A maker of packing machinery sells to plants that still pack small food bags into trays by hand. They want a delta robot packing cell that takes loose bags lying at any angle and lays four squarely in each tray. The bags are closed and soft, 88 × 56 × 20 mm and 80 g; the trays measure 215 × 225 × 10 mm.

The plant's feeders bring bags and trays to one end of the line, and its take-away conveyor receives full trays at the other. The plant supplies air at 5 bar, a concrete floor and a guard fence; the control cabinet is ordered separately. Machinery above the food is rinsed daily with low-pressure water. Moving cables wear out, and must be changeable without taking a robot down. Plants will later fit tools of their own.

The maker welds, folds, machines and paints in house, and has regular suppliers for castings, forgings, mouldings, extrusions, printed parts, rubber, drives and electronics.

| Item | Target or limit |
|---|---|
| Volume | 60 cells a year |
| Load on a robot's tool flange | 3 kg at 4 g |
| Tool flange | ISO 9409-1-31.5-4-M5 |
| Reach of a robot at picking height | 1,000 mm circle |
| Rate of the whole cell | 240 pick-and-place cycles a minute, each 300 mm across and 25 mm up |
| Height of bags and trays on arrival and departure | 800 mm |
| Space, length × width × height | 6.5 × 2.0 × 2.4 m |
| Heaviest piece to bring in | 600 kg |
| Gaps at belt ends | 5 mm at most (EN 619) |
| Emergency stops | at least 600 mm above the floor (ISO 13850) |
| Works cost, without cabinet and fence | under €80,000 |

The designer's answer:

**Bags, trays and reach**

1. **The flange load sizes the robot.** Sideways, 3 kg × 4 × 9.81 is 118 N, so I use 120 N. A bag lifted at 4 g needs only 0.08 × 5 × 9.81 = 3.9 N, which matters to the gripper alone.

2. **Two robots share the rate.** One robot at 240 cycles a minute would need four times the acceleration torque of one at 120. Two stations stand 2,150 mm apart along the line.

3. **Two lanes run side by side.** A tray lane across the bag lane would put its feeder and take-away outside the 2 m width. The lanes are 280 mm wide and 430 mm between centres, with belt tops at 800 mm.

4. **Arms are 400 mm and rods 900 mm.** On a bag, the platform's ball plane is at 800 + 20 + 31 + 22 + 135 = 1,008 mm, which is 813 mm below the shoulders. At 500 mm out, the arms then stand between −33° (tool lifted 130 mm) and 65°; their range is −40° to 90°. The rods lean asin(500/900) = 34°, and the joints allow 50°. Arms of 300 mm with rods of 700 mm fall short at this height: the far shoulder needs 1,016 mm and they give 1,000. Hung lower they would reach, but the rods would lean asin(500/700) = 46°. Longer rods would raise the whole robot toward the ceiling.

**Hanging two fast robots**

5. **Each robot has its own welded frame.** One frame for both would weigh over 700 kg. A single one has 21 m of tube at 19 kg/m, about 400 kg, and some 80 kg of plates.

6. **The tube is 160 × 4 mm, in painted S235.** A 100 × 4 tube saves 38% of the weight but has less than a quarter of the bending stiffness. Stainless steel would spend the cost target on parts that touch no food.

7. **Three pads carry the robot.** Two lie on corner braces and one on the front rail; the centrelines of these tubes are all 640 mm from the robot's axis. Three seats can't rock, and shims take up the pull of the welds. A beam across the middle would cover the lid and its connectors.

**Arms, rods and the turning tool**

8. **Shoulders.** A 2 kW servo drives each arm through a 40:1 planetary reducer. Derated to 4.6 N·m under its sealed cover, it gives 4.6 × 40 × 0.93 = 171 N·m. The hardest-worked shoulder needs an estimated 147 N·m rms for 305 × 25 mm at 150 cycles a minute, still to be tested. Peak torque is limited to 350 N·m; eight M6 screws hold 8 × 16.5 kN × 0.0315 m × 0.15 = 624 N·m by friction. Brakes hold the arms when power fails.

9. **Upper arms are hollow A356 castings with 5 mm walls.** At 350 N·m the worst section, 165 mm from the shoulder, sees about 206 N·m / 7,300 mm³ = 28 MPa. Smooth A356-T6 bears about 60 MPa in fatigue; the casting order must name T6, and the notches at the stop pads are still to be worked out.

10. **Rods are carbon tubes.** A 16 × 13 tube weighs 70 g; aluminium of that section weighs 121 g. The pair that carries the wrist motor is 20 × 13.

11. **Ball joints are captive.** Open cups held by springs are simpler, but can come apart over the food. Here a 22 mm ball runs between an acetal liner and a sliding cup. An O-ring takes up wear, and a silicone boot wipes the ball.

12. **The wrist motor rides between two rods.** On the platform its weight would make every full move. In the body it would need a telescopic shaft. Between the rods, the distance to the platform stays fixed. A universal joint and a 2:1 bevel pair turn the tool ±360°. With the 5:1 gearhead, the motor gives 0.48 × 5 × 0.95 × 2 = 4.6 N·m before bevel losses. A quarter turn of the gripper in 0.1 s needs 0.002 kg·m² × 628 rad/s² = 1.3 N·m, without the drive's own inertia.

13. **Vacuum comes from an ejector in the body.** The plant has air, so no pump is needed. Two bellows cups rated at 24 N each seal on one bag. At 4 g sideways and a friction of 0.5 it asks 0.08 × 9.81 × (1 + 4/0.5) = 7 N; the grip on soft film is to be tested.

**Lanes without legs under the robots**

14. **Each lane spans from end box to end box.** This leaves the floor below clear. Flat-bar rails and folded pans form one channel. With free ends it sags 5wL⁴/384EI, about 4 mm for 0.16 N/mm, 5.3 m and 1.9 × 10⁶ mm⁴. Legs in the middle would cure that, but stand where dropped bags are swept up.

15. **The belt drives sit between the lanes, staggered by 270 mm.** Each takes 129 mm of the 150 mm gap, so they can't face each other. Some 8 kg of belt and goods at a friction of 0.3 asks 24 N × 0.046 m = 1.1 N·m; the gearmotor gives 5.

16. **The tray belt's drive roller has its axis 90 mm inside the outlet.** A tray's middle is outside the box before the belt lets go. Missed bags slide out down a chute. Both chutes close the gap at their roller to about 1.5 mm. The idlers move 50 mm in all as belts are tensioned, with the infeed box's lid off; a fixed plate that clears the belt at one end of this travel would leave 35 mm at the other. So the take-up nuts clamp a folded 2 mm stainless plate to each idler's axle. It slides on the cheeks, level with the belt, and its edge stays √(18² + 44²) − 46 = 1.5 mm from the belt.

17. **The camera has its own mast on the floor**, so it doesn't hang on a shaking frame.

**Cables that move and cables that don't**

18. Each robot's fixed cables lie inside its body, under the lid and covers. Two jumpers hang in free loops to the wrist. They have plugs at both ends and come away with a small gland plate, while the motor stays in its rods. The vacuum hose follows one rod. Power, signal and belt sockets differ in form or coding.

**Making 60 cells a year**

- Frames, lanes and boxes: sawn tube and bar, laser-cut and folded sheet, welded and painted. Robot pads are machined loose and welded on a jig.
- Body, lid, drive covers and upper arms: sand cast, with draft and bosses for machining. At 120 to 360 a year, die-casting tools wouldn't pay.
- Platform, ball sockets and wrist cover: investment cast for thin walls and fine detail.
- Wrist cap: sintered PA12, because its lobed shape needs no tool at 120 a year.
- Shafts, studs, hubs and bearing housings: turned; running surfaces on the tool and wrist shafts are ground.
- Flat gaskets: laser-cut. Solid NBR goes under stiff parts, foam under thin plates and round the springy lid's well.
- Bought: servos, reducers, gearmotors, belts, bearings, seals, carbon tube, connectors, camera.

**Putting it together**

1. Weld, paint and anchor the frames.
2. Set the box stands, thread the lanes through the frames, then fit rollers, the idlers' edge plates, belts and drives. Close the boxes and set up the camera mast.
3. Build each body on the bench with reducers, motors, arms, wiring, lid and covers.
4. Lift it under its pads, shim it level and bolt it.
5. Bond the rods in a jig that holds their balls 900 mm apart, then hang the platform.
6. Add wrist drive, ties, jumpers, gripper and hose.
7. Set the axes on gauge pins and calibrate with the camera.

For service, belts are tensioned and gearmotors lifted out through the box tops. The encoder's stub unscrews first, to make room.

**Check against the brief**

| Target | Verdict |
|---|---|
| 60 cells a year | Processes chosen for it; shop hours not costed |
| 3 kg at 4 g | To be tested; hub screws hold 624 N·m against a peak of 350. The arm's notches and the shoulder torque at 4 g come first, by calculation |
| Tool flange | Met: four M5 on a 31.5 mm circle, 20 mm recess |
| 1,000 mm reach | Met; the links reach 1,130 mm |
| 240 cycles a minute | To be tested |
| Any bag angle | Met, ±360° |
| Four bags in a tray | They fit, 192 × 176 mm in 213 × 223 mm; placing accuracy to be tested |
| 800 mm height | Met at the ends; about 4 mm lower in mid-span |
| Space | Met: 5,815 × 1,730 × 2,152 mm, without plugs |
| 600 kg pieces | Met, about 480 kg |
| Belt-end gaps | Met as drawn, about 1.5 mm at drive rollers and idlers; before release, the idlers' gaps are still to be measured on a built lane at both ends of the take-up |
| Emergency stops | Met on the legs (1,200 mm); open at the end boxes, where 600 mm leaves no margin for floor and sheet tolerances: their panels must be raised |
| Daily rinse | To be tested |
| Cable change | Met for the wrist jumpers |
| Works cost | Not costed; painted steel, sand castings and few tools serve it. Parts and shop hours must be priced against the €80,000 |

Weak spots that remain:

- Real moves between lane centre and tray are 378 to 482 mm. At 120 cycles a minute the longest scales to about 150 N·m rms, before the higher lift. A bag 45 mm off centre makes that 163 of the 171 N·m. The lift must be added by calculation; above 171, the servos need cooling or a larger size.
- The universal joint bends to about its 45° limit at the rim of the full workspace. The controller's boundary must be drawn in to leave a margin.
- The arms' free range reaches below the belts and past the ball joints' limits in its corners. The controller must keep the tool inside the workspace, and the cabinet's order has to say so.
- The wrist jumpers bend tighter than usual at the ends of the range. They need longer loops, or a cable rated for that radius.
- Stop buffers are renewed after a full-speed crash.

design.py (build123d, millimetres) builds the pieces and their assembly, and ends with product, the parts list, where each made piece names the folder of its shop programs. Its other words: bodies: what moves as one, the first standing still; joins: how the copies of a body hold; joints: a tree, each at 0 in the pose drawn; loops: pins that close a linkage; couples: gears, screws, belts and cables; order: each copy with the way it comes from, and how far; show: about six seconds of the product at work; stands: false if it is held, hung or bolted down; mounted: what a wall, door or bench holds; yearly: how many are made in a year; spec: the ratings, loads, sizes and flows of such a product; drives: what moves each axis; tools: tool points with their payload; harnesses: wires and cables with their ends, holds and runs, cut to length. Part 1 of 5:

FILE: design.py
"""Packing cell: two four-axis delta robots in welded frames, over a bag lane and a tray lane."""

from collections import defaultdict
from contextlib import contextmanager
from functools import cache
from math import acos, asin, atan, atan2, copysign, cos, degrees, hypot, pi, radians, sin, tan

from build123d import *


def steps(start, *lands, lead=0.5, bore=False):
    """(diameter, z) corners of a shaft or bore from z = start; each land is (diameter, z of its end). Outside corners get a lead-in."""
    points, sign = [], -1 if bore else 1
    for k, (d, end) in enumerate(lands):
        first, last = (min(lead, max(sign * (d - lands[n][0]) / 4, 0)) if 0 <= n < len(lands) else lead for n in (k - 1, k + 1))
        points += [(d - 2 * sign * first, start)] * bool(first) + [(d, start + first), (d, end - last)] + [(d - 2 * sign * last, end)] * bool(last)
        start = end
    return points


def polar(r, angle):
    return r * cos(radians(angle)), r * sin(radians(angle))


def bolt_circle(d, count, start=0):
    return [polar(d / 2, start + 360 * k / count) for k in range(count)]


def on_sphere(r, z):
    """The corner (diameter, z) at this height on a sphere about the origin."""
    return 2 * (r**2 - z**2) ** 0.5, z


def corners(x, y, about=(0, 0)):
    return [(about[0] + a * x, about[1] + b * y) for a, b in ((-1, -1), (1, -1), (1, 1), (-1, 1))]


PITCH = {3: 0.5, 4: 0.7, 5: 0.8, 6: 1, 8: 1.25, 10: 1.5, 12: 1.75, 16: 2}  # ISO coarse threads
G18, G18_PITCH, G14, G14_PITCH = 9.73, 0.907, 13.16, 1.337  # ISO 228 G1/8 and G1/4
DRAFT = 1.2
BEARING_FIT, SEAT_FIT, DOWEL_FIT = 0.01, 0.011, 0.02  # k5, N7, and an undersize reamer
SLOPE = tan(radians(DRAFT))

# ---- Frame
FRAME_L, FRAME_W, FRAME_H = 1780, 1600, 2100
STATION_PITCH = 2150
TUBE = 160
TUBE_WALL, TUBE_R, VENT_D = 4, 8, 6
FOOT, FOOT_T = 290, 15
ANCHORS, ANCHOR_D = corners(115, 115), 18  # for M16 floor anchors
FOOT_EARTH_AT = (0, 115)  # M6 for the site's bonding conductor
LEG_CAP_T = 4
LEG_L = FRAME_H - FOOT_T - LEG_CAP_T
# Each front leg has a stop button on a yellow plate in its downstream face; its lead runs down inside to a socket
LEG_STOP_Y, LEG_STOP_Z, LEG_SOCKET_Z, LEG_STOP_D, STOP_PLATE, STOP_PLATE_HOLES = 25, 1200, 250, 50, (70, 70, 6), corners(27, 27)
LONG_RAIL_L, CROSS_RAIL_L = FRAME_L - 2 * TUBE, FRAME_W - 2 * TUBE
TOP_RAIL_Z, LOW_RAIL_Z, REAR_RAIL_Z = FRAME_H - TUBE / 2, 480, 640
ROBOT_Y = -80
BRACE_R, BRACE_ANGLE = 640, 30
BRACE_FROM = (ROBOT_Y + polar(BRACE_R, BRACE_ANGLE)[1] - CROSS_RAIL_L / 2) / cos(radians(BRACE_ANGLE))
BRACE_TO = (LONG_RAIL_L / 2 - polar(BRACE_R, BRACE_ANGLE)[0]) / sin(radians(BRACE_ANGLE))
PAD_FROM, PAD_TO, PAD_W, PAD_T = 395, 710, 220, 25
PAD_SEAT, PAD_SEAT_TO, SHIM_T = 2, 475, 1  # a milled seat; shims at each bolt take up the pull of the welds
MOUNT_HOLES, MOUNT_CLEAR = [(428, y) for y in (-70, 0, 70)], 20  # M16, with 2 of play all round

# ---- Links
BODY_TOP, SHOULDER_R = 280, 200
SHOULDER_Z = FRAME_H + PAD_SEAT - SHIM_T - BODY_TOP
ARM_L, ROD_L, ROD_GAP, PLATFORM_R = 400, 900, 180, 90
ARMS, LUGS, HEADING = (0, 120, 240), (60, 180, 300), 90
ARM_RANGE, ARM_MIDDLE, WRIST_RANGE, BALL_SWING = (-40, 90), 40, 360, 50  # these reach 1130 across from 650 to 990 under the shoulders, and 1020 at 1050
PLATFORM_AT = {"A": (-190, 170, 1008), "B": (0, -200, 1045)}  # from the robot's axis, and above the floor
TOOL_ANGLE, LIFT = -90, 130

# ---- Body: z = 0 at the shoulders, the first arm along x, its drive toward +y
BODY_BOTTOM, BODY_SIDE, BODY_CORNER = -112, 312, 392
SKIRT_TOP, SKIRT_BOTTOM, SKIRT_CORNER = 235, 140, 275
LUG_R, LUG_W, LUG_T, LUG_EDGE_R = 465, 220, 42, 12
LUG_BLEND_FROM, LUG_BLEND, LUG_BLEND_R = 408, 30, 40
HOUSING_IN, HOUSING_FACE, HOUSING_R = 60, 235, 90
COLUMN_SIDE = 125
SLOT_HALF, SLOT_TOP, SLOT_R = 46, 245, 25
WELL_D, WELL_EDGE_R = 120, 7
BODY_WALL, FLANGE_WALL, RIM_T = 10, 10, 20
COVER_BOSS = (12, 16.5)  # behind the flange, round each blind thread of a drive cover
RIM_SIDE, RIM_CORNER = 272, 338
SEAT_D, SEAT_Y, SEAL_Y, SEAL_LIP_D = 152, 100, 56, 100
# A buffer gives 870 N/mm: the drive's peak sinks it 4 to 5. It stops a runaway at full speed and torque short of the casting, and is then renewed.
BUFFER_D, BUFFER_H, BUFFER_ROOM = 50, 45, 33
STOPS = [(ARM_RANGE[0] - 3, 110, -35), (ARM_RANGE[1] + 3, 88, 39)]  # the arm's angle, and the middle of the pad that then lies flat on its buffer
ZERO_AT, ZERO_PIN_D = (0, -67.5), 6  # a gauge pin through the arm into the body sets the arm level for mastering
GASKET_T, GASKET_FITTED, FOAM_T, FOAM_FITTED = 2, 1.6, 3, 2  # soft rubber under castings, closed-cell foam under thin plates
WELL_GASKET_T, WELL_SEAT = 5, 1.5  # no screws stand round the well, so its wall ends lower, under thick closed-cell foam that the lid's deck can squeeze
SHELF_Z, FLOOR_Z = SKIRT_BOTTOM + BODY_WALL, BODY_BOTTOM + BODY_WALL
WRIST_SOCKETS, HOSE_GLAND_AT = {"power": (88, -92), "encoder": (88, -62)}, (86, 25)
LOOP_BRACKET_AT, LOOP_BRACKET, LOOP_SHELF = (66, -77), (56, 22, 90), 34  # width, foot, height; its shelf holds the glands of the wrist's cables under their plugs
LOOP_BRACKET_HOLES, LOOP_SLOT_W, SPIRAL_L = [(-12, -12), (12, -12)], 12.4, 54
LOOP_SLOTS = {name: (y - LOOP_BRACKET_AT[1], x - LOOP_BRACKET_AT[0]) for name, (x, y) in WRIST_SOCKETS.items()}
FLOOR_PLUGS = [(100, 190), (200, 190)]  # M8 in each gear case: the casting is bolted to its milling fixture here
EXHAUST_Y, EXHAUST_Z, EXHAUST_BOSS = 200, 215, (26, 20)  # G1/4 through the rear wall, behind the lanes
EARTH_AT, RING_T, SERRATED_T = (163, -180), 1, 0.8  # an M5 screw on a ring terminal and a serrated washer, over the wall of a gear case
BOARD_AT, BOARD_L, BOARD_W, BOARD_T, STANDOFF_H = (200, -112), 100, 64, 1.6, 10
BOARD_HOLES = corners(45, 27)
EJECTOR_AT, EJECTOR_HOLES = (205, -82), [(-45, 0), (45, 0)]  # beside the second arm
BATTERY_AT, BATTERY_HOLES = (195, -130), [(-36, 0), (36, 0)]  # beside the second arm
TIE_MOUNT, TIE_MOUNT_Z, LEDGE_FROM, LEDGE = (9, 22, 7), SLOT_TOP + BODY_WALL, 218, (27, 30, 12)  # on ledges behind the arches over the arms
TIE_MOUNTS = {name: (arm, 223 + 10 * k) for arm, names in ((ARMS[0], ("battery", "ejector", "air", "signal 1", "power 1")), (ARMS[2], ("signal 2", "power 2"))) for k, name in enumerate(names)}

# ---- Lid: x along the second arm
LID_SIDE, LID_CORNER, LID_H, LID_WALL = 305, 386, 20, 8
LID_BOLTS = [(x * cos(radians(a)) - y * sin(radians(a)), x * sin(radians(a)) + y * cos(radians(a))) for a in ARMS for x, y in ((270, -255), (288, -100), (288, 100), (270, 255))]
LID_BOSS_D, LID_BOSS_H, LID_PAD_H = 30, 27, 26
LID_COLLAR_D = WELL_D + 14  # no thicker than the deck that feeds it as it freezes
LID_COLLAR = [(LID_COLLAR_D, 0), (LID_COLLAR_D + 2, LID_H - LID_WALL)]
EYE_BOSSES = bolt_circle(200, 2, -60)  # M12 for lifting eyes, plugged in service
TOP_PLATES = {"service": ((162, -18), 140, 208), "board": ((-232, -68), 165, 135), "connector": ((-235, 75), 170, 96)}  # centre, length, width
TOP_PLATE_T, TOP_PLATE_EDGE, WINDOW_EDGE = 3, 8, 17
PLATE_HOLES = {name: [(a * (l / 2 - TOP_PLATE_EDGE), b * (w / 2 - TOP_PLATE_EDGE)) for a in (-1, 0, 1) for b in (-1, 0, 1) if a or b] for name, (_, l, w) in TOP_PLATES.items()}
POWER_FLANGE, POWER_HOUSING, POWER_CUTOUT, POWER_HOLES = (113, 43, 4), (93, 40, 4), (86, 35), corners(51.5, 16)  # size 16 B, in the middle of the connector plate
POWER_MODULE, POWER_TAIL, PLATE_EARTH_AT = (14.6, 34.2, 36), 26, (61, -20)  # one keyed crimp module of the standard size for each motor
SIGNAL_AT, SIGNAL_THREAD, M12_THREAD = (-35, 20), 20, 16  # on the board plate; round sockets, M20 and M16 x 1.5
AIR_INLET_AT, AIR_INLET_D = (15, 20), 14  # on the board plate, M14 x 1

# ---- Drive cover: x outward from the robot's axis, y down, z along the shoulder
COVER_X, COVER_Y = (60, 304), (-132, -BODY_BOTTOM)
COVER_RIM, COVER_FLANGE_T, COVER_CORNER_R, COVER_H, COVER_EDGE_R = 22, 10, 50, 186, 24
COVER_TAPER, COVER_R = (24, 12, 5, 24), (64, 72)  # how far its inner side, outer side, top and underside draw in toward the end; radii of its upper and lower corners
COVER_WALL, COVER_SEAT_W, COVER_SEAT_STOCK = 5, 17, 1.5  # the screws bear on a milled band round the flange
COVER_BOLTS = [(82, -110), (182, -122), (282, -110), (294, 22), (214, 102), (82, 90), (70, -10)]

# ---- Shoulder drive: z along the shoulder, 0 in the arm's middle plane
REDUCER_RATIO, REDUCER_PILOT, REDUCER_FLANGE_D, REDUCER_FLANGE_T = 40, 110, 145, 8
REDUCER_BOLTS = bolt_circle(135, 8, 22.5)
OUTPUT_Z, OUTPUT_D, OUTPUT_RECESS = 71, 90, 40  # 8 x M6 on the ISO 9409-1 circle of 63
SLEEVE_T, SLEEVE_L, SLEEVE_FIT = 0.28, 13, 0.08  # a hard track for the seal on the arm's neck
HUB_BOLTS, HUB_DOWEL = bolt_circle(63, 8, 22.5), polar(63 / 2, 0)
DOWEL_SLOT = (7, 6.02)  # it points at the pilot, so the dowel only clocks the arm
MOTOR_Z, MOTOR_SQUARE, MOTOR_PILOT, MOTOR_SHAFT = 196, 100, 95, 19
MOTOR_BOLTS = bolt_circle(115, 4, 45)
BRAKE_Z, ENCODER_Z, MOTOR_END = 328, 364, 398
MOTOR_PLUG, ENCODER_PLUG = (18, -72, 278), (-18, -64, 368)

# ---- Upper arm: x along it, y down, z along the shoulder
HUB_D, HUB_FROM, HUB_TO = 110, -35, 42
HUB_POCKET_D, HUB_MOUTH_D, HUB_FLOOR, SPIGOT_H = 76, 84, 56, 4
ARM_ROWS = [(30, 84, 60), (75, 70, 55), (120, 59, 51), (165, 52, 47), (210, 47, 45), (255, 44, 43), (300, 42, 42), (345, 39, 48), (390, 27, 96)]  # x, height, width
ARM_WALL, ARM_CORE_D, ARM_TIP = 5, 18, 421
ELBOW_D = 36
STOP_PAD, ZERO_LUG_R, ZERO_LUG_HALF = (46, 42), 7, 25
CLAMP_RING_D, CLAMP_RING_BORE, CLAMP_RING_T = 75, 48, 4  # spreads each hub screw's 16.5 kN to 90 MPa on the casting
CAP_D, CAP_T, CAP_BOLTS = 106, 4, bolt_circle(95, 6, 30)

# ---- Ball joint and rod: the ball's centre is the origin
BALL_D, BALL_PLAY, NECK_D, NECK_R = 22, 0.05, 8, 1.1
STUD_SEAT, STUD_END, STUD_COLLAR_D, STUD_FLATS, STUD_COLLAR = 30, 48, 17, 14, 24
STUD_FACE = ROD_GAP / 2 - STUD_SEAT
RELIEF_D, RELIEF_L = 9.4, 4  # DIN 76 relief of M12
NECK_ANGLE = asin((NECK_D / 2 + NECK_R) / (BALL_D / 2 + NECK_R))
BALL_END = radians(18)
STUD_BALL = [(BALL_D * sin(BALL_END), -BALL_D / 2 * cos(BALL_END)), (BALL_D, 0, -BALL_D / 2), (BALL_D * sin(NECK_ANGLE), BALL_D / 2 * cos(NECK_ANGLE), -BALL_D / 2)]
STUD_NECK = [(NECK_D, (BALL_D / 2 + NECK_R) * cos(NECK_ANGLE), NECK_R), (NECK_D, 17), (13, STUD_COLLAR - 2), (STUD_COLLAR_D, STUD_COLLAR)]
STUD_THREAD = [(STUD_COLLAR_D, STUD_SEAT), (RELIEF_D, STUD_SEAT), (RELIEF_D, STUD_SEAT + RELIEF_L), (12, STUD_SEAT + RELIEF_L), (12, STUD_END - 1.3), (RELIEF_D, STUD_END)]
SOCKET_D, SOCKET_BACK, SOCKET_STEP, SOCKET_FRONT, SOCKET_COLLAR_D = 35, -15, 1.5, 4.8, 30
BARB_D, BARB_FROM = 31.6, 3.4  # holds the boot
SOCKET_L, SHANK_D, SOCKET_THREAD_L = 100, 20, 22
MOUTH_D, MOUTH_FLARE = 23, 1.2  # the stud's neck clears it at full swing
LINER_D, LINER_FROM, LINER_TO, LINER_FIT = 26, -1, 3, 0.05  # pressing closes the liner's bore by the whole fit, so it is turned that much larger
CUP_R, LINER_R = (BALL_D + BALL_PLAY) / 2, (BALL_D + BALL_PLAY + LINER_FIT) / 2
LINER_OUT = steps(LINER_FROM, (LINER_D + LINER_FIT, LINER_TO), lead=0.3)
LINER_IN = [(2 * LINER_R, LINER_FROM), (2 * LINER_R, 0), (*on_sphere(LINER_R, LINER_TO), -LINER_R)]
# A cup slides behind the ball. An O-ring 22 x 2 seats both in the liner with about 80 N and takes up wear; the lid stops it 0.3 behind its seat
CUP_BACK, CUP_SHOULDER, CUP_RIM, CUP_BOSS_D, CUP_BORE, CUP_PLAY, CUP_RING_FITTED = -8.35, -7, -1.5, 22, 15, 0.1, 1.5
BALL_CUP_OUT = steps(CUP_BACK, (CUP_BOSS_D, CUP_SHOULDER), (LINER_D - CUP_PLAY, CUP_RIM), lead=0.3)
BALL_CUP_IN = [(CUP_BORE, CUP_BACK), (CUP_BORE, -((CUP_R**2 - CUP_BORE**2 / 4) ** 0.5)), (*on_sphere(CUP_R, CUP_RIM), -CUP_R)]
# The lid's flange is tightened on the socket's back with 10 N m, metal on metal
SOCKET_LID_M, SOCKET_LID_PITCH, SOCKET_LID_DEPTH, SOCKET_LID_RUN_OUT, SOCKET_LID_KEYS = 28, 1, 8, 1.7, bolt_circle(18, 2)
SOCKET_LID_BACK, SOCKET_LID_FACE, SOCKET_LID_RELIEF = SOCKET_BACK - 1.5, CUP_SHOULDER - CUP_RING_FITTED, (26.4, SOCKET_BACK, 2)
SOCKET_LID_OUT = steps(SOCKET_LID_BACK, (SOCKET_D - 2, SOCKET_BACK), (SOCKET_LID_M, SOCKET_LID_FACE))
SOCKET_LID_IN = steps(-BALL_D / 2 - 0.5, (CUP_BORE, SOCKET_LID_FACE), lead=0)
# The boot grips the socket's barb, and its lip wipes the ball inside the socket's mouth, so it seals at any lean; past 44 degrees the stud's neck bends the lip aside
BOOT_FOOT, BOOT_GRIP_R, BOOT_WALL, BOOT_PRELOAD = SOCKET_STEP + 0.2, 14.7, 1.2, 0.1
BOOT_R, BOOT_TOP = BARB_D / 2 + BOOT_WALL, SOCKET_FRONT + BOOT_WALL
BOOT_LIP = [polar(BALL_D / 2 - BOOT_PRELOAD, latitude) for latitude in (21, 17)]
BOOT_SECTION = [(BOOT_GRIP_R, BOOT_FOOT), (BOOT_R, BOOT_FOOT), (BOOT_R, BOOT_TOP - 0.7), (BOOT_R - 0.7, BOOT_TOP), (MOUTH_D / 2, BOOT_TOP), *BOOT_LIP,
                (MOUTH_D / 2 + 0.4, SOCKET_FRONT), (BARB_D / 2, SOCKET_FRONT), (BARB_D / 2, BARB_FROM), (BOOT_GRIP_R, BARB_FROM)]
ROD_D, ROD_BORE, ROD_FROM = 16, 13, 122
CARRIER_D = 20  # the two rods under the wrist drive, which bend at 46 Hz with it
ROD_BOND_GAP = 0.5  # takes up all tolerances when the ends are bonded in a jig that holds the balls 900 apart
ROD_END_FROM, ROD_END_COLLAR, ROD_END_TO, ROD_END_FLATS = 82, 114, 157, 13
ROD_END_OUT = [(RELIEF_D, ROD_END_FROM), (12, ROD_END_FROM + 1.3), (12, ROD_END_COLLAR - RELIEF_L), (RELIEF_D, ROD_END_COLLAR - RELIEF_L), (RELIEF_D, ROD_END_COLLAR),
               *steps(ROD_END_COLLAR, (ROD_D, ROD_FROM), (ROD_BORE - 0.15, ROD_END_TO))]
ROD_END_IN = [(0, ROD_FROM + 3), (9, ROD_FROM + 3), (9, ROD_END_TO)]
HOSE_TIES = range(400, 701, 100)  # the hose's loop comes down to the rod below the wrist's glands

# ---- Ties between the rods
TIE_AT, LINK_AT = 64, 450
TIE_W, TIE_WAIST, TIE_T, TIE_BOLT_X = 20, 15, 6, 56
PIVOT_D, BUSH_D, BUSH_FLANGE_T, BUSH_FIT = 6, 8, 1, 0.04
PIVOT_SEAT, TIE_PLAY, LINK_PLAY = PIVOT_D - DOWEL_FIT, 0.2, 0.1  # the ties run on cast faces, the cross link on machined ones
TIE_GAP = SHANK_D + 2 * (BUSH_FLANGE_T + TIE_PLAY)
COLLAR_D, COLLAR_L, COLLAR_BORE, TRUNNION_DEPTH = 28, 37, CARRIER_D + 0.1, 7.5
LINK_GAP = COLLAR_L + 2 * (BUSH_FLANGE_T + LINK_PLAY)
SPACER_D, SPACER_BORE = 9.5, 4.5
COLLAR_OUT = steps(-COLLAR_L / 2, (COLLAR_D, COLLAR_L / 2), lead=3)

# ---- Wrist drive: z down the rods from the elbow
WRIST_D, WRIST_WALL, NOSE_Z, NOSE_END, NOSE_NECK_D = 82, 3, 330, 468, 38
COVER_BORE, NOSE_STEP, NOSE_SCREW_Z = 77, 347, 341
NOSE_SPIGOT_D, NOSE_GROOVE = COVER_BORE - 0.06, (73.8, 332.5, 2.65)  # for an O-ring 73 x 2
GEARHEAD_RATIO, GEARHEAD_Z, GEARHEAD_PILOT, GEARHEAD_BOLTS = 5, 262, 35, bolt_circle(52, 4)
WRIST_MOTOR_Z, WRIST_MOTOR_SQUARE, WRIST_MOTOR_BOLTS = 165, 40, bolt_circle(46, 2, 45)
# The motor's two sockets lie behind a window in the cover, under a plate that carries the cables' glands
WRIST_GLAND_Z, GLAND_PAD_H, GLAND_PLACES, MOTOR_SOCKETS = 225, 4, {"power": (-11, 0), "encoder": (11, 0)}, (38, 14, 6)
GLAND_PLATE, GLAND_PLATE_T, GLAND_WINDOW, GLAND_PLATE_HOLES = (50, 56, 7), 4, [(40, 30, 3), (24, 46, 3)], corners(18, 21)
SHAFT_D, CROSS_PIN_D, TONGUE_R = 12, 4, 11
# Only the cross link holds the housing lengthwise, and only the universal joint the shaft: the tongue slides 2 each way on a roller, the shaft 3 on its key
GUIDE_D, GUIDE_BORE, GUIDE_SLOT = 10, 8, (14, 10.05)
GUIDE_OUT = steps(-SHANK_D / 2, (GUIDE_D, SHANK_D / 2), lead=0.3)
GUIDE_PIN_L, GUIDE_PIN_PLAY = 30, 0.04  # its shoulders lie between the flanges of the tie's two bushes, so it can leave neither way
GUIDE_PIN_OUT = steps(-GUIDE_PIN_L / 2, (PIVOT_D, -SHANK_D / 2), (GUIDE_BORE - GUIDE_PIN_PLAY, SHANK_D / 2), (PIVOT_D, GUIDE_PIN_L / 2), lead=0.3)
WRIST_CAN = [(30, TIE_AT + 45), (68, WRIST_MOTOR_Z - 15, -70), (WRIST_D, GEARHEAD_Z), (WRIST_D, NOSE_STEP)]
WRIST_ROOM = [(26, TIE_AT + 52), (62, WRIST_MOTOR_Z - 15, -67), *((d - 2 * WRIST_WALL, z) for d, z in WRIST_CAN[2:])]
NOSE_OUT = [*steps(NOSE_Z, (NOSE_SPIGOT_D, NOSE_STEP), (WRIST_D, 350))[:-2], (WRIST_D, 350), (NOSE_NECK_D, 378), (NOSE_NECK_D, NOSE_END - 2), (NOSE_NECK_D - 4, NOSE_END)]
NOSE_FLOOR, NOSE_FLAT, NOSE_BUSH_Z, NOSE_BUSH_D, NOSE_BUSH_L = 394, 14, 448, 18, 12
NOSE_BUSH_FIT, NOSE_BUSH_BORE = 0.03, 12.04  # r6 and E7 as sold; pressed in on a mandrel it closes to 12.02, which leaves 0.04 on the chromed shaft
NOSE_IN = steps(NOSE_Z, (GEARHEAD_PILOT, 336), (28, NOSE_FLOOR), (16, NOSE_BUSH_Z), (NOSE_BUSH_D, NOSE_END - 7), (24, NOSE_END), bore=True)
COUPLING_Z, COUPLING_END, COUPLING_D, COUPLING_SCREW_Z = 338, 390, 24, 347
COUPLING_OUT, COUPLING_IN = steps(COUPLING_Z, (COUPLING_D, COUPLING_END)), [(SHAFT_D, COUPLING_Z), (SHAFT_D, COUPLING_END)]
COUPLING_KEYWAY_W, COUPLING_KEYWAY_TO = 4.04, 7.8  # DIN 6885, 4 x 4, D10
YOKE_D, YOKE_L, YOKE_FLOOR, YOKE_PIN = 25, 37, 20, 29  # DIN 808
SHAFT_FROM, SHAFT_TO, SHAFT_PLAY = 362, ROD_L - YOKE_FLOOR - 1, 0.06  # its hard chrome takes 0.04 of the play
SHAFT_OUT = steps(SHAFT_FROM, (SHAFT_D - SHAFT_PLAY, SHAFT_TO), lead=0.4)
SHAFT_KEYSEAT = (SHAFT_D, 376, 20, 4, 2.5)  # DIN 6885 A 4 x 4 x 20

# ---- Platform: z = 0 in the plane of the balls
INPUT_TILT = 30
APEX_Z, JOINT_T = -PLATFORM_R / tan(radians(INPUT_TILT)), PLATFORM_R / sin(radians(INPUT_TILT))
CASE_D, CASE_BOTTOM = 90, -115
BAR_R, RIM_Z, BELLY_R, BELLY_BOTTOM = 12, 13, 96, -95
BELLY_ARC = ((BELLY_R - CASE_D / 2) ** 2 + BELLY_BOTTOM**2) / (2 * BELLY_R - CASE_D)  # it rises from the gear case, and stands upright in the plane of the balls
BELLY_WALL, BELLY_RIM, BELLY_FLOOR, STUD_BOSS_L = 3.5, 7, -78, 30
UNION_TOP, UNION_D, UNION_THREAD_L = 24, 22, 10  # the air union's column
CASE_INSIDE = [(78, BELLY_FLOOR), (76, -68), (46, -68), (UNION_D, -36), (UNION_D, UNION_TOP)]
NOTCH_D, NOTCH_X, NOTCH_WALL, NOTCH_SEAT_D, NOTCH_SEAT_STOCK = 56, 62, 5, 54, 1
FLARE_AT, FLARE_R, BRIDGE_TOP = (100, 0), 39, -12  # they clear the upper yoke at the rim of the workspace
NOTCH_DRAIN_AT, NOTCH_DRAIN = (98, 0), (24, 12)  # under the bridge; the lower yoke's pin is driven through it
# The wrist cap closes the casing. It swells to a round lobe between each two pairs of rods; its three valleys clear the rods' ties, and shed wash water.
LOBE_H, LOBE_CREST_R, VALLEY_H = 38, 64, 10
WRIST_CAP_WALL, WRIST_CAP_BORE, WRIST_CAP_RIB = 3, UNION_D + 0.8, 8  # a rib of so many degrees each way lies under each valley
WRIST_CAP_BOLTS, WRIST_CAP_BOSS_D, WRIST_CAP_SEAT = [(23, 0), *(polar(80, arm) for arm in ARMS[1:])], 13, 7
CHAMBER_D, CHAMBER_TOP, UPPER_BEARING_Z, UNION_SEAL_Z = 64, -76, -72, -60
CASE_BORES = [(CHAMBER_D, CHAMBER_TOP), (32.02, UPPER_BEARING_Z + 7.5), (29.5, -62), (22, UNION_SEAL_Z + 7), (14, -47)]  # diameter, top; the upper bearing floats
GREASE_R, GREASE_Z, GREASE_PAD_D, GREASE_THREAD_L = 62, -85, 14, 12  # M6 plug; the case holds 25 ml of food-grade (H1) gear grease
CASE_BOLTS = bolt_circle(77, 4, 45)
# Along the input shaft from the gears' apex
MODULE, PINION_TEETH, WHEEL_TEETH, PRESSURE_ANGLE, PROFILE_SHIFT, BACKLASH = 2, 14, 28, 20, 0.25, 0.14
BEVEL_RATIO = -WHEEL_TEETH / PINION_TEETH
PINION_CONE = atan(sin(radians(INPUT_TILT)) / (WHEEL_TEETH / PINION_TEETH + cos(radians(INPUT_TILT))))
CONE_DISTANCE = MODULE * PINION_TEETH / 2 / sin(PINION_CONE)
PINION, WHEEL = (PINION_TEETH, PINION_CONE, PROFILE_SHIFT), (WHEEL_TEETH, radians(INPUT_TILT) - PINION_CONE, -PROFILE_SHIFT)
PINION_TIP, WHEEL_TIP = (2 * tan(cone + (1 + shift) * MODULE / CONE_DISTANCE) for _, cone, shift in (PINION, WHEEL))
PINION_FACE, WHEEL_FACE = (72, 80), (-87.5, -79.5)
INPUT_BEARINGS, INPUT_SEAL_T, INPUT_FLOOR = (84, 112), 124, 69
CARTRIDGE_D, CARTRIDGE_SEAT, CARTRIDGE_TOP, CARTRIDGE_BOLTS = 34, 126, 132, bolt_circle(44, 3)
CARTRIDGE_FLANGE_D, MESH_SHIM_T = 53, 0.5  # the shim is chosen from 0.3 to 0.8 to set the backlash
CARTRIDGE_OUT = steps(83, (CARTRIDGE_D - 0.03, CARTRIDGE_SEAT + MESH_SHIM_T), (CARTRIDGE_FLANGE_D, CARTRIDGE_TOP))
CARTRIDGE_GROOVE = (30.8, 104, 2.65)  # for an O-ring 30 x 2, which keeps the wash water in the notch out of the gear case
CARTRIDGE_LEAD, CARTRIDGE_LEAD_ANGLE, MESH_SHIM_BORE = 1, 30, 36  # the O-ring passes the shim freely, and the bore's lead-in squeezes it
CARTRIDGE_LEAD_W = CARTRIDGE_LEAD * tan(radians(CARTRIDGE_LEAD_ANGLE))
# Each inner ring is pressed on a short seat of its own, up to a shoulder, and passes freely over the rest; the outer rings slide in (H7), with a little end float.
SLIDING_FIT, PINION_FLOAT, PINION_END_D = 0.01, 0.05, SHAFT_D - 0.02
CARTRIDGE_IN = steps(83, (28 + SLIDING_FIT, INPUT_BEARINGS[0] + 7), (25, INPUT_BEARINGS[0] + 9), (21, INPUT_BEARINGS[1] - PINION_FLOAT), (24 + SLIDING_FIT, CARTRIDGE_TOP), bore=True)
PINION_LANDS = [(18, INPUT_BEARINGS[0]), (15 + BEARING_FIT, INPUT_BEARINGS[0] + 7.5), (14.4, INPUT_BEARINGS[1]), (SHAFT_D + BEARING_FIT, INPUT_BEARINGS[1] + 6.5), (PINION_END_D, JOINT_T - YOKE_FLOOR - 1)]
PINION_OUT = [*((PINION_TIP * t, t) for t in PINION_FACE), (PINION_LANDS[0][0], PINION_FACE[1]), *steps(PINION_FACE[1], *PINION_LANDS, lead=0.3)[2:]]
PINION_GROOVE = (11.5, INPUT_BEARINGS[1] + 6, 1.1)  # DIN 471 12 x 1: diameter, start, width
# Along the output shaft
FLANGE_Z, FLANGE_T, FLANGE_D, FLANGE_RECESS, FLANGE_RECESS_H = -135, 10, 40, 20, 5  # ISO 9409-1-31.5-4-M5
FLANGE_BOLTS, FLANGE_DOWEL = bolt_circle(31.5, 4, 45), polar(31.5 / 2, 90)
SPINDLE_D, SPINDLE_TOP, AIR_D, LOWER_BEARING_Z, LOWER_SEAL_Z = 20, -50, 7, -110, -120
SPINDLE_LANDS = [(FLANGE_D, FLANGE_Z + FLANGE_T), (25, LOWER_BEARING_Z), (SPINDLE_D + BEARING_FIT, -61.5), (12, SPINDLE_TOP)]
SPINDLE_OUT = steps(FLANGE_Z, *SPINDLE_LANDS)
SPINDLE_IN = [*steps(FLANGE_Z, (FLANGE_RECESS, FLANGE_Z + FLANGE_RECESS_H), (AIR_D, SPINDLE_TOP), bore=True)[:3], (AIR_D, FLANGE_Z + FLANGE_RECESS_H), (AIR_D, SPINDLE_TOP)]
SPINDLE_GROOVE = (19, UPPER_BEARING_Z + 7, 1.3)  # DIN 471 20 x 1.2
KEY_W, KEY_L, KEY_DEPTH, KEY_Z, KEYWAY_TO = 6, 14, 3.5, -85, 12.8  # DIN 6885 A
WHEEL_OUT = [(27, LOWER_BEARING_Z + 12), (34, -93), (34, WHEEL_FACE[0]), *((WHEEL_TIP * (z - APEX_Z), z) for z in WHEEL_FACE), (34, WHEEL_FACE[1]), (34, -77.5), (23.5, UPPER_BEARING_Z)]
WHEEL_IN = steps(LOWER_BEARING_Z + 12, (SPINDLE_D + 0.03, UPPER_BEARING_Z), bore=True)
RETAINER_Z, RETAINER_TOP = -121, -93.5
RETAINER_OUT = steps(RETAINER_Z, (CASE_D, CASE_BOTTOM), (CHAMBER_D - 0.04, RETAINER_TOP))
RETAINER_IN = steps(RETAINER_Z, (40, LOWER_SEAL_Z + 7), (36, LOWER_BEARING_Z), (42 - SEAT_FIT, RETAINER_TOP), bore=True)
RETAINER_GROOVE = (60.8, -112, 2.65)  # for an O-ring 60 x 2
RETAINER_CLIP = (44.5, LOWER_BEARING_Z + 12, 1.85)  # DIN 472 42 x 1.75: the lower bearing holds the spindle both ways
TOOL_ZERO_R, TOOL_ZERO_D = 26, 4  # a gauge pin through the suction plate into the retainer masters J4

# ---- Suction plate: z = 0 on the tool flange
GRIPPER_L, GRIPPER_W, GRIPPER_T, GRIPPER_R, GRIPPER_SPIGOT_H = 170, 120, 22, 12, 3.4
CUPS, CUP_H, GALLERY_Z, GALLERY_D = [(-20, 0), (20, 0)], 31, -8, 8.5  # both cups seal on one bag
GRIPPER_POCKETS, GRIPPER_POCKET = [(0, -37.5), (0, 37.5)], (162, 37, 19.5, 8)  # length, width, depth, radius

# ---- Lanes
LINE_Y, LANE_PITCH, LANE_W, BELT_Z, RAIL_H = -155, 430, 280, 800, 100
RAIL_T, BELT_T, BELT_W = 6, 2, 240  # the belt may wander 11 each way on its crowned rollers, and is then 3 from the cheeks
LANE_IN, RAIL_TOP = LANE_W - 2 * RAIL_T, BELT_Z - BELT_T
# Inside the end boxes
LANES = {"bag": (2200, 1), "tray": (2400, -1)}  # x of the sole under the drive end, side of the line
OVERHANG = {"bag": 0, "tray": 70}  # of the drive roller beyond its sole: the belt drives a tray until its middle is out of the box, on the site's take-away conveyor
ROLLER_SPAN, ROLLER_D, ROLLER_L, ROLLER_BORE, ROLLER_SEAT, ROLLER_HUB_L = 5295, 88, 262, 80, 82, 20
ROLLER_Z = RAIL_TOP - ROLLER_D / 2
CHEEK_IN, CHEEK_FOOT, CHEEK_OUT, DECK_Z, DECK_T = 130, 90, 110, 640, 8
SIDE_RAIL_L = ROLLER_SPAN - 2 * CHEEK_IN
BEDS, BED_L, BED_H, BED_T = 5, 1034, 30, 2  # pans, end to end under each belt
RETURN_D, RETURN_RISE, RETURN_SAG, RETURN_ROLLERS = 30, 20, 3, (-1950, -650, 650, 1950)  # they lift the belt's lower run between the rails
RETURN_Z = ROLLER_Z - (ROLLER_D + RETURN_D) / 2 - BELT_T + RETURN_RISE
# From the drive roller's axis: missed bags slide down, and full trays leave level, 1 under the belt's top.
# Each chute's edge shuts the nip at its roller: the gap to the belt closes from 3.5 to 1.5, where EN 619 allows 5.
CHUTE_H, CHUTE_T, CHUTE_SLOPE = 32, 2, 25
CHUTE_AT, CHUTE_L = {"bag": (31, 36), "tray": (20, 45)}, {"bag": 353, "tray": 66}
CHUTE_BOLTS = {"bag": [(70, 36), (100, 23)], "tray": [(54, 27), (70, 27)]}
CHUTE_EARS, CHUTE_APRON = (26, 58, 26), (LANE_IN - 4, 14)  # the tray chute's ears outside the cheeks: from, to, depth; its stiffening apron: width, depth
OUTLET_CHEEK_OUT, OUTLET_CHEEK_STEP = 84, (CHUTE_AT["tray"][0] - CHUTE_T, CHUTE_AT["tray"][1] - 2 * CHUTE_T)
CHUTE_RAMPS, CHUTE_LIP = (50, 14), 10  # the bag chute's walls rise from under the belt's top, and fall again before the hood
GUIDE_X, GUIDE_Z, GUIDE_L, GUIDE_T, GUIDE_POSTS = 2025, BELT_Z + 1, 530, 3, (10, 385)  # two guides centre the trays inside the drive box, and cover the gaps beside the belt
TRAY_GUIDE = [(0, 146, 2), (200, 116.5, 100), (GUIDE_L, 116.5, 3), (GUIDE_L, 155, 3), (0, 155, 2)]
SOLE_L, SOLE_T, SOLE_BOLTS = 120, 8, [(0, -90), (0, 90)]
ROLLER_OUT = [(ROLLER_D - 0.8, -ROLLER_L / 2), (ROLLER_D, -ROLLER_L / 4), (ROLLER_D, ROLLER_L / 4), (ROLLER_D - 0.8, ROLLER_L / 2)]
ROLLER_IN = steps(-ROLLER_L / 2, (ROLLER_SEAT, ROLLER_HUB_L - ROLLER_L / 2), (ROLLER_BORE, ROLLER_L / 2 - ROLLER_HUB_L), (ROLLER_SEAT, ROLLER_L / 2), bore=True)
ROLLER_HUB_OUT = steps(0, (ROLLER_SEAT + 0.09, ROLLER_HUB_L))
DRIVE_HUB_IN, IDLER_HUB_IN = steps(0, (25, ROLLER_HUB_L), bore=True), steps(0, (42 - SEAT_FIT, 12), (36, ROLLER_HUB_L), bore=True)
GEARBOX_FROM, GEARBOX_TO, BELT_KEY_Z, TORQUE_PIN = 167, 230, 188, (68, 70)
ROLLER_SHAFT_END, STUB_THREAD_L, STUB_RELIEF, STUB_END = 224, 12, (6.2, 3), 269  # the encoder's stub unscrews, so that the gearbox comes off between the lanes
HUB_SEAT_D, HUB_SHOULDER = 25.05, ROLLER_L / 2 - ROLLER_HUB_L
ROLLER_SHAFT_OUT = steps(-153, (20 + BEARING_FIT, -LANE_W / 2), (24, -ROLLER_L / 2), (HUB_SEAT_D, -HUB_SHOULDER), (28, HUB_SHOULDER), (HUB_SEAT_D, ROLLER_L / 2), (24, LANE_W / 2),
                         (20 + BEARING_FIT, GEARBOX_FROM), (13.98, ROLLER_SHAFT_END))
STUB_OUT = steps(ROLLER_SHAFT_END - STUB_THREAD_L, (8, ROLLER_SHAFT_END), (13.9, GEARBOX_TO + 3), (9.98, STUB_END))
AXLE_OUT, TENSION_Y = steps(-156, (20, 12 - ROLLER_L / 2), (25, ROLLER_L / 2 - 12), (20, 156)), 147.5
AXLE_RING_OUT, AXLE_RING_IN = steps(0, (26, 2.7), lead=0), steps(0, (20.2, 2.7), lead=0, bore=True)
HOUSING_END, HOUSING_PILOT, HOUSING_BOLTS = 155, 52, bolt_circle(66, 4, 45)
BEARING_HOUSING_OUT = steps(136, (HOUSING_PILOT, LANE_W / 2), (82, HOUSING_END))
BEARING_HOUSING_IN = steps(136, (42 - SEAT_FIT, LANE_W / 2 + 12.5), (36, HOUSING_END), bore=True)  # 0.5 spare for the welded width
TENSION_LUG, TENSION_LUG_X, TAKE_UP_BACK, TAKE_UP_SCREW = (20, 15, 30), 33, 20, 80  # the idler moves 20 in and 30 out: 0.9% of the belt
# The take-up nuts clamp an edge plate to the front of each idler's axle, so its gap to the belt, which closes from 3.4 to 1.5, stays the same over the whole take-up
IDLER_EDGE, IDLER_EDGE_T, AXLE_FRONT = (-12, 18, 50), 2, 10  # from the idler's axis: the plate's root, its edge at the belt, its end

# ---- End boxes: x = 0 on the face toward the frames
BOX_L, BOX_W, BOX_H, BOX_X = 540, 750, 850, (-2715, 2020)
BOX_T, FRONT_T, BOX_LIP, BASE_T, POST, POST_WALL = 2, 3, 16, 6, 40, 3
TAPPED_PAD, TAPPED_PAD_T = 25, 6  # on the rear posts they carry the hood, which clears the stand by as much
LID_LEDGE_L, LID_LEDGE_HOLE_X = 490, 230  # a strip of that section along each side of the hood carries its lid
STAND_L, STAND_W, FRONT_W = BOX_L - 10, BOX_W - 2 * (BOX_T + TAPPED_PAD_T), BOX_W - 4 * BOX_T
TOP_SCREWS = corners(LID_LEDGE_HOLE_X, (BOX_W - TAPPED_PAD) / 2 - BOX_T, (BOX_L / 2, 0))
STAND_POSTS = corners(STAND_L / 2 - 30, (STAND_W - POST) / 2, (BOX_T + STAND_L / 2, 0))
DECK_OPENING = [(8, -105), (485, -105), (485, 130), (275, 130), (275, 85), (8, 85)]  # the gearmotors hang through it
HOOD_H = BOX_H - 2 * BOX_T
HOOD_SCREW_Z = (BOX_H / 2 - 175, BOX_H / 2 + 175)
HOOD_HOLE, OUTLETS = 8, {"bag": (636, 716), "tray": (790, 830)}  # sill and top of the openings in the drive box's far end
INLET_AT, INLET = (215, 820 - BOX_H / 2), (370, 32, 8)  # in the infeed box's rear side: the site's feeders lay bags and trays on the belts through it
BOX_PANEL, BOX_WINDOW, BOX_PANEL_HOLES, PANEL_EARTH_AT = (240, 120), (200, 90), corners(110, 52), (32, 32)
PANEL_RISE = 600 - BOX_H / 2  # ISO 13850: a stop button stands 600 high at least
CLINCH_HOLE, PHOTOCELL_HOLE = 5.4, 18.4
STOP_AT, STOP_HOLE, SITE_EARTH_AT = (65, 0), 22.3, (0, 32)
BOX_SOCKETS = {"Infeed": {"Stop": [(0, 0)], "Sensor": [(-35, 0)]}, "Drive": {"Stop": [(0, 0)], "Sensor": [(-56, 0), (-28, 0), (-84, 0)], "Motor": [(-70, 30), (-35, 30)]}}  # each kind has its own coding
PHOTOCELL_X, PHOTOCELL_Z, BRACKET_W, BRACKET_T, BRACKET_FOOT, BRACKET_HOLES = 330, 806, 40, 3, 40, [(-10, -25), (10, -25)]
OUTLET_CELL_AT = (510, 20)  # between the lanes, behind the tray lane's gearmotor

# ---- Camera stand
MAST_AT, MAST_D, MAST_H, BOOM_Z, BOOM_D = (-2376, 355), 65, 2080, 1865, 40
MAST_WALL, MAST_FOOT_D, MAST_FOOT_T, MAST_ANCHORS = 3, 180, 12, bolt_circle(140, 4, 45)
MAST_TIES = range(1700, 0, -400)
CROSS_CLAMP, CROSS_CLAMP_Y, BOOM_FROM, BOOM_L = (145, 125, 105), -14, 42, 385
CAMERA_CLAMP, CAMERA_Y, CAMERA_BOLTS = (80, 50, 70), 295, [(-15, 26), (15, 26)]

# ---- Goods
TRAY, TRAY_PITCH, FIRST_TRAY_X = (215, 225, 10), 385, -2745
TRAY_FILL = (0, 0, 0, 0, 1, 2, 2, 2, 2, 2, 4, 4)
TRAY_PLACES = [(52, -52), (-52, -52), (-52, 52), (52, 52)]
BAG = (88, 56, 20)
LOOSE_BAGS = [(-2645, 55, 80), (-2553, 60, 70), (-2459, 25, 30), (-2370, 45, 20), (-2300, 105, 30), (-2205, 90, 40), (-2140, 40, 140), (-2065, 5, 50), (-1976, 60, 60), (-1879, 90, 80),
              (-1790, 30, 20), (-1686, 22, 30), (-1600, 65, 50), (-1480, 55, 70), (-1365, 0, 30), (-1265, 90, 0), (-1020, 25, 75), (-822, 92, 130), (-628, 0, 70), (-442, 5, 45),
              (-245, 90, 160), (-52, 94, 65), (150, 45, 150), (339, 25, 150), (548, 5, 170)]  # x, y, angle


# ======== Sketches and features that pieces share

UP, DOWN = (Align.CENTER, Align.CENTER, Align.MIN), (Align.CENTER, Align.CENTER, Align.MAX)
CUT = Mode.SUBTRACT
DRIVE_PLANE = Plane(origin=(0, 0, 0), x_dir=(1, 0, 0), z_dir=(0, 1, 0))
SHOULDER = Location(DRIVE_PLANE) * Pos(SHOULDER_R, 0, 0)
INPUT = Pos(0, 0, APEX_Z) * Rot(0, INPUT_TILT, 0)
FLIP = Rot(180, 0, 0)


def outline(points):
    """A face through corners (x, y); a third number is the radius of the arc that leads to that corner."""
    with BuildSketch() as sketch:
        with BuildLine():
            for a, b in zip(points, [*points[1:], points[0]]):
                if len(b) > 2:
                    RadiusArc(a[:2], b[:2], b[2])
                else:
                    Line(a[:2], b)
        make_face()
    return sketch.sketch


def rounded(points):
    """A polygon of corners (x, y, fillet radius)."""
    with BuildSketch() as sketch:
        add(outline([p[:2] for p in points]))
        for x, y, r in points:
            if r:
                fillet(sketch.vertices().sort_by_distance((x, y, 0))[0], r)
    return sketch.sketch


def half_section(outside, inside=()):
    """Half the section of a round piece about z, from (diameter, z) corners with z rising."""
    with BuildSketch(Plane.XZ) as sketch:
        for points, mode in ((outside, Mode.ADD), (inside, CUT)):
            if points:
                radii = [(p[0] / 2, *p[1:]) for p in points if p[0]]
                add(outline([(0, points[0][1]), *radii, (0, points[-1][1])]), mode=mode)
    return sketch.sketch


def plain(start, *lands):
    return steps(start, *lands, lead=0)


def ring(outer, inner, start, end):
    return half_section(plain(start, (outer, end)), plain(start, (inner, end)))


def at_height(points, z):
    return Locations(*[(x, y, z) for x, y in points])


def tap_drill(d, pitch=None):
    return round(d - (pitch or PITCH[d]) + 0.001, 1)


def drilled(d, depth):
    """A hole down from each current location."""
    Cylinder(d / 2, depth, align=DOWN, mode=CUT)


def tapped(d, depth, pitch=None):
    """A thread down from each current location, drilled three pitches deeper."""
    drilled(d, depth)
    drilled(tap_drill(d, pitch), depth + 3 * (pitch or PITCH[d]))


def hexagon(across_flats, z=0):
    with BuildSketch(Plane.XY.offset(z)) as sketch:
        RegularPolygon(across_flats / 2, 6, major_radius=False)
    return sketch.sketch


def box_section(size, wall, radius):
    with BuildSketch() as sketch:
        RectangleRounded(size, size, radius)
        RectangleRounded(size - 2 * wall, size - 2 * wall, radius - wall, mode=CUT)
    return sketch.sketch


def turned_by(point, angle):
    return tuple(Vector(point).rotate(Axis.Z, angle))[:2]


def triangle(side, corner, radius):
    """A triangle with its sides toward the arms and its tips cut off toward the lugs."""
    half = (corner - side / 2) / cos(radians(30))
    return rounded([(*turned_by((side, y), a), radius) for a in ARMS for y in (-half, half)])


def cover_outline(inset=0, radius=COVER_CORNER_R):
    (x0, x1), (y0, y1) = COVER_X, COVER_Y
    return rounded([(x0 + inset, y0 + inset, radius), (x1 - inset, y0 + inset, radius), (x1 - inset, y1 - inset, HOUSING_R - inset), (x0 + inset, y1 - inset, radius)])


# ======== Frame


def frame_tube(length):
    with BuildPart() as tube:
        extrude(box_section(TUBE, TUBE_WALL, TUBE_R), length / 2, both=True)
        with Locations(Plane.YZ.offset(TUBE / 2)):
            drilled(VENT_D, 2 * TUBE_WALL)
    return tube.part


def make_leg():
    return frame_tube(LEG_L)


LEG_STOP, LEG_SOCKET = (Pos(TUBE / 2, LEG_STOP_Y, z - FOOT_T - LEG_L / 2) * Plane.YZ.location for z in (LEG_STOP_Z, LEG_SOCKET_Z))

def make_front_leg():
    with BuildPart() as leg:
        extrude(box_section(TUBE, TUBE_WALL, TUBE_R), LEG_L / 2, both=True)
        with Locations(LEG_STOP):
            drilled(LEG_STOP_D, TUBE_WALL)
            with Locations(STOP_PLATE_HOLES):
                drilled(4, TUBE_WALL)
        with Locations(LEG_SOCKET):
            drilled(M12_THREAD, TUBE_WALL)
    return leg.part


def make_stop_plate():
    with BuildPart() as plate:
        with BuildSketch():
            RectangleRounded(*STOP_PLATE)
            Circle(STOP_HOLE / 2, mode=CUT)
            with Locations(STOP_PLATE_HOLES):
                Circle(4.5 / 2, mode=CUT)
        extrude(amount=TOP_PLATE_T)
    return plate.part


def make_long_rail():
    return frame_tube(LONG_RAIL_L)


def make_cross_rail():
    return frame_tube(CROSS_RAIL_L)


def make_corner_brace():
    with BuildPart() as brace:
        extrude(Plane.YZ * box_section(TUBE, TUBE_WALL, TUBE_R), BRACE_R, both=True)
        split(bisect_by=Plane((BRACE_FROM, 0, 0), z_dir=(*polar(1, -BRACE_ANGLE), 0)))
        split(bisect_by=Plane((BRACE_TO, 0, 0), z_dir=(*polar(-1, 90 - BRACE_ANGLE), 0)))
        with Locations(DRIVE_PLANE.offset(TUBE / 2)):
            drilled(VENT_D, 2 * TUBE_WALL)
    return brace.part


def make_leg_cap():
    with BuildPart() as cap:
        with BuildSketch():
            RectangleRounded(TUBE, TUBE, TUBE_R)
        extrude(amount=LEG_CAP_T)
    return cap.part


def make_foot_plate():
    with BuildPart() as foot:
        with BuildSketch():
            RectangleRounded(FOOT, FOOT, 5)
            with Locations(ANCHORS):
                Circle(ANCHOR_D / 2, mode=CUT)
        extrude(amount=FOOT_T)
        with at_height([FOOT_EARTH_AT], FOOT_T):
            drilled(6, FOOT_T)
    return foot.part


def make_robot_pad():
    with BuildPart() as pad:
        with BuildSketch(), Locations(((PAD_FROM + PAD_TO) / 2, 0)):
            RectangleRounded(PAD_TO - PAD_FROM, PAD_W, 5)
        extrude(amount=PAD_T)
        Box(2 * PAD_SEAT_TO, PAD_W, PAD_SEAT, align=UP, mode=CUT)
        with at_height(MOUNT_HOLES, PAD_T):
            drilled(MOUNT_CLEAR, PAD_T)
    return pad.part


# ======== Body, lid and drive covers


def column_wall(z):
    """How far the wall behind an arm's hub stands from the robot's axis."""
    return COLUMN_SIDE + (z - BODY_BOTTOM) * SLOPE


BUFFER_SEATS = [SHOULDER * Rot(0, 0, angle) * Pos(x, y + copysign(BUFFER_H, y)) * Rot(copysign(90, y), 0, 0) for angle, x, y in STOPS]
ZERO_HOLE = SHOULDER * Pos(*ZERO_AT, SLOT_HALF) * FLIP
EXHAUST = Pos(BODY_SIDE - (BODY_TOP - EXHAUST_Z) * SLOPE, EXHAUST_Y, EXHAUST_Z) * Rot(0, 90 + DRAFT, 0)
LOOP_BRACKET_SEAT = Pos(*LOOP_BRACKET_AT, BODY_BOTTOM) * Rot(0, 0, 90) * FLIP


def slot_side(z):
    return SLOT_HALF + (SLOT_TOP - z) * SLOPE


def arch(half, low, top, wall):
    """The section of a pocket that is open downward, with draft and round shoulders."""
    foot = half + wall + (top + wall - low) * SLOPE
    return Plane.YZ * rounded([(-foot, low, 0), (foot, low, 0), (half + wall, top + wall, SLOT_R + wall), (-half - wall, top + wall, SLOT_R + wall)])


def arm_slot(wall):
    """The arched pocket in the skirt that an arm rises into; its back slopes down into the seat of the upper buffer."""
    top, far = SLOT_TOP + wall + 1, BODY_SIDE + 20
    foot, knee = ((BUFFER_SEATS[0] * Pos(x, 0, -wall)).position for x in (-BUFFER_ROOM, BUFFER_ROOM - 0.4 * wall))
    with BuildPart() as slot:
        extrude(arch(SLOT_HALF - wall * SLOPE, foot.Z, SLOT_TOP, wall), far)
        along = [(foot.X, foot.Z, 0), (far, foot.Z, 0), (far, top, 0), (knee.X + (top - knee.Z) * SLOPE, top, 0 if wall else SLOT_R), (knee.X, knee.Z, 0)]
        extrude(Plane.XZ * rounded(along), far, both=True, mode=Mode.INTERSECT)
    return slot.part


def stop_corbel(wall):
    """It carries the upper buffer's seat on under the skirt, down to the column."""
    with BuildPart() as corbel:
        with BuildSketch(Plane.XY.offset(SKIRT_BOTTOM + wall)), Locations((SHOULDER_R, 0)):
            Rectangle(SHOULDER_R, 2 * (slot_side(SKIRT_BOTTOM) + BODY_WALL - wall))
        extrude(amount=-SKIRT_BOTTOM, taper=DRAFT)
        split(bisect_by=Plane(BUFFER_SEATS[0]).offset(-wall), keep=Keep.BOTTOM)
    return corbel.part


def stop_niche(wall):
    """The lower buffer's place in the column."""
    with BuildPart() as niche:
        extrude(arch(BUFFER_ROOM, BODY_BOTTOM - 1, BUFFER_SEATS[1].position.Z + BUFFER_ROOM, wall), column_wall(0))
        split(bisect_by=Plane(BUFFER_SEATS[1]).offset(-wall))
    return niche.part


def drive_housing(wall):
    """One of the three gear cases that hang under the skirt like the vanes of a pinwheel."""
    top, bottom = SKIRT_TOP + 15, BODY_BOTTOM + wall
    inner, outer = HOUSING_IN + wall, BODY_SIDE - wall
    with BuildPart() as housing:
        profile = [(inner, bottom, 20 - wall), (outer - (BODY_TOP - bottom) * SLOPE, bottom, HOUSING_R - wall), (outer - (BODY_TOP - top) * SLOPE, top, 0), (inner - (top - bottom) * SLOPE, top, 0)]
        extrude(Plane.XZ * rounded(profile), HOUSING_FACE - (FLANGE_WALL if wall else 0), dir=(0, 1, 0))
        split(bisect_by=Plane((0, slot_side(0) + wall, 0), z_dir=(0, 1, SLOPE)))
    return housing.part


@cache
def body_form(wall=0):
    """The body's outside, or with a wall the room inside it."""
    with BuildPart() as form:
        extrude(Plane.XY.offset(BODY_TOP) * triangle(BODY_SIDE - wall, BODY_CORNER - wall, 40 - wall), SKIRT_BOTTOM + wall - BODY_TOP, taper=DRAFT)
        for lug in LUGS:
            skirt = Plane((SKIRT_CORNER, 0, SKIRT_BOTTOM), z_dir=(SKIRT_BOTTOM - SKIRT_TOP, 0, BODY_CORNER - SKIRT_CORNER)).offset(wall)
            split(bisect_by=Plane(Rot(0, 0, lug) * skirt.location))
        with PolarLocations(0, 3):
            add(arm_slot(wall), mode=CUT)
            add(drive_housing(wall))
            add(stop_corbel(wall))
        bottom = BODY_BOTTOM + wall
        extrude(Plane.XY.offset(bottom) * triangle(column_wall(bottom) - wall, 205, 0), SKIRT_BOTTOM + wall - bottom, taper=-DRAFT)
        with PolarLocations(0, 3):
            add(stop_niche(wall), mode=CUT)
    return form.part


def body_lug():
    """Its flanks blend into the body's walls."""
    wide = LUG_W / 2 + LUG_BLEND
    flank = [(-2 * LUG_R, LUG_W / 2, 0), (-LUG_BLEND_FROM, LUG_W / 2, LUG_BLEND_R), (LUG_BLEND - LUG_BLEND_FROM, wide, 20), (-RIM_CORNER - 10, wide, 0)]
    with BuildPart() as lug:
        with BuildSketch(Plane.XY.offset(BODY_TOP)) as plan:
            Circle(LUG_R)
            add(rounded([*((x, -y, r) for x, y, r in flank), *reversed(flank)]), mode=Mode.INTERSECT)
            fillet(plan.vertices().group_by(Axis.X)[0], 25)
        extrude(amount=-LUG_T, taper=2)
        fillet(lug.edges().group_by(Axis.Z)[0].sort_by(Axis.X)[:-1], LUG_EDGE_R)
    return lug.part


@cache
def body_outside():
    with BuildPart() as outside:
        add(body_form())
        with PolarLocations(0, 3):
            add(body_lug())
    return outside.part


@cache
def body_room():
    """What the core leaves free: the well, the top rim, the reducers' seats, the cable ledges and the bosses stand in it."""
    with BuildPart() as room:
        add(body_form(BODY_WALL))
        split(bisect_by=Plane.XY.offset(BODY_TOP - RIM_T), keep=Keep.BOTTOM)
        extrude(Plane.XY.offset(BODY_TOP) * triangle(RIM_SIDE, RIM_CORNER, 30), -RIM_T)
        Cylinder(WELL_D / 2 + BODY_WALL, 3 * BODY_TOP, mode=CUT)
        for arm in ARMS:
            with Locations(Rot(0, 0, arm) * SHOULDER * Pos(0, 0, SEAT_Y)):
                drilled(SEAT_D, SEAT_Y - SLOT_HALF)
            extrude(Rot(0, 0, arm) * (DRIVE_PLANE.offset(HOUSING_FACE) * cover_outline(COVER_RIM, 35)), -FLANGE_WALL)
            with Locations(Rot(0, 0, arm) * DRIVE_PLANE.offset(HOUSING_FACE).location), Locations(COVER_BOLTS):
                drilled(*COVER_BOSS)
        with Locations([Rot(0, 0, arm) * Pos(LEDGE_FROM, 0, TIE_MOUNT_Z) for arm in ARMS[::2]]):
            Box(*LEDGE, align=(Align.MIN, Align.CENTER, Align.MAX), mode=CUT)
        with Locations(EXHAUST):
            drilled(*EXHAUST_BOSS)
    return room.part


def make_body():
    with BuildPart() as body:
        add(body_outside())
        add(body_room(), mode=CUT)
        Cylinder(WELL_D / 2, 3 * BODY_TOP, mode=CUT)
        with Locations((0, 0, BODY_TOP)):
            drilled(WELL_D + 3 * BODY_WALL, WELL_SEAT)
        with Locations([Rot(0, 0, arm) * SHOULDER * Pos(0, 0, SEAT_Y) for arm in ARMS]):
            drilled(REDUCER_PILOT, SEAT_Y - SEAL_Y)
            drilled(SEAL_LIP_D, SEAT_Y - SLOT_HALF)
            Cone(REDUCER_PILOT / 2, REDUCER_PILOT / 2 + 1, 1, align=DOWN, mode=CUT)
            with Locations(REDUCER_BOLTS):
                tapped(5, 14)
        with Locations([Rot(0, 0, arm) * DRIVE_PLANE.offset(HOUSING_FACE).location for arm in ARMS]), Locations(COVER_BOLTS):
            tapped(6, 10)
        with PolarLocations(0, 3):
            with Locations(BUFFER_SEATS):
                drilled(10, BODY_WALL + 1)
            with Locations(ZERO_HOLE):
                drilled(ZERO_PIN_D, 3 * ZERO_PIN_D)
            with at_height(FLOOR_PLUGS, FLOOR_Z):
                drilled(8, BODY_WALL)
        with PolarLocations(0, 3, LUGS[0]), at_height(MOUNT_HOLES, BODY_TOP):
            drilled(16, LUG_T)
        with at_height(LID_BOLTS, BODY_TOP):
            tapped(8, 13.5)
        with at_height(SHELF_HOLES, SHELF_Z):
            tapped(3, 6.5)
        with at_height(TIE_MOUNT_HOLES, TIE_MOUNT_Z):
            tapped(3, 6.5)
        with at_height(WRIST_SOCKETS.values(), FLOOR_Z):
            drilled(M12_THREAD, BODY_WALL)
        with Locations(LOOP_BRACKET_SEAT), Locations(LOOP_BRACKET_HOLES):
            drilled(5, BODY_WALL)
        with at_height([HOSE_GLAND_AT], FLOOR_Z):
            drilled(12, BODY_WALL)
        with Locations(EXHAUST):
            drilled(G14, EXHAUST_BOSS[1])
        with at_height([EARTH_AT], SHELF_Z):
            tapped(5, 9)
    return body.part
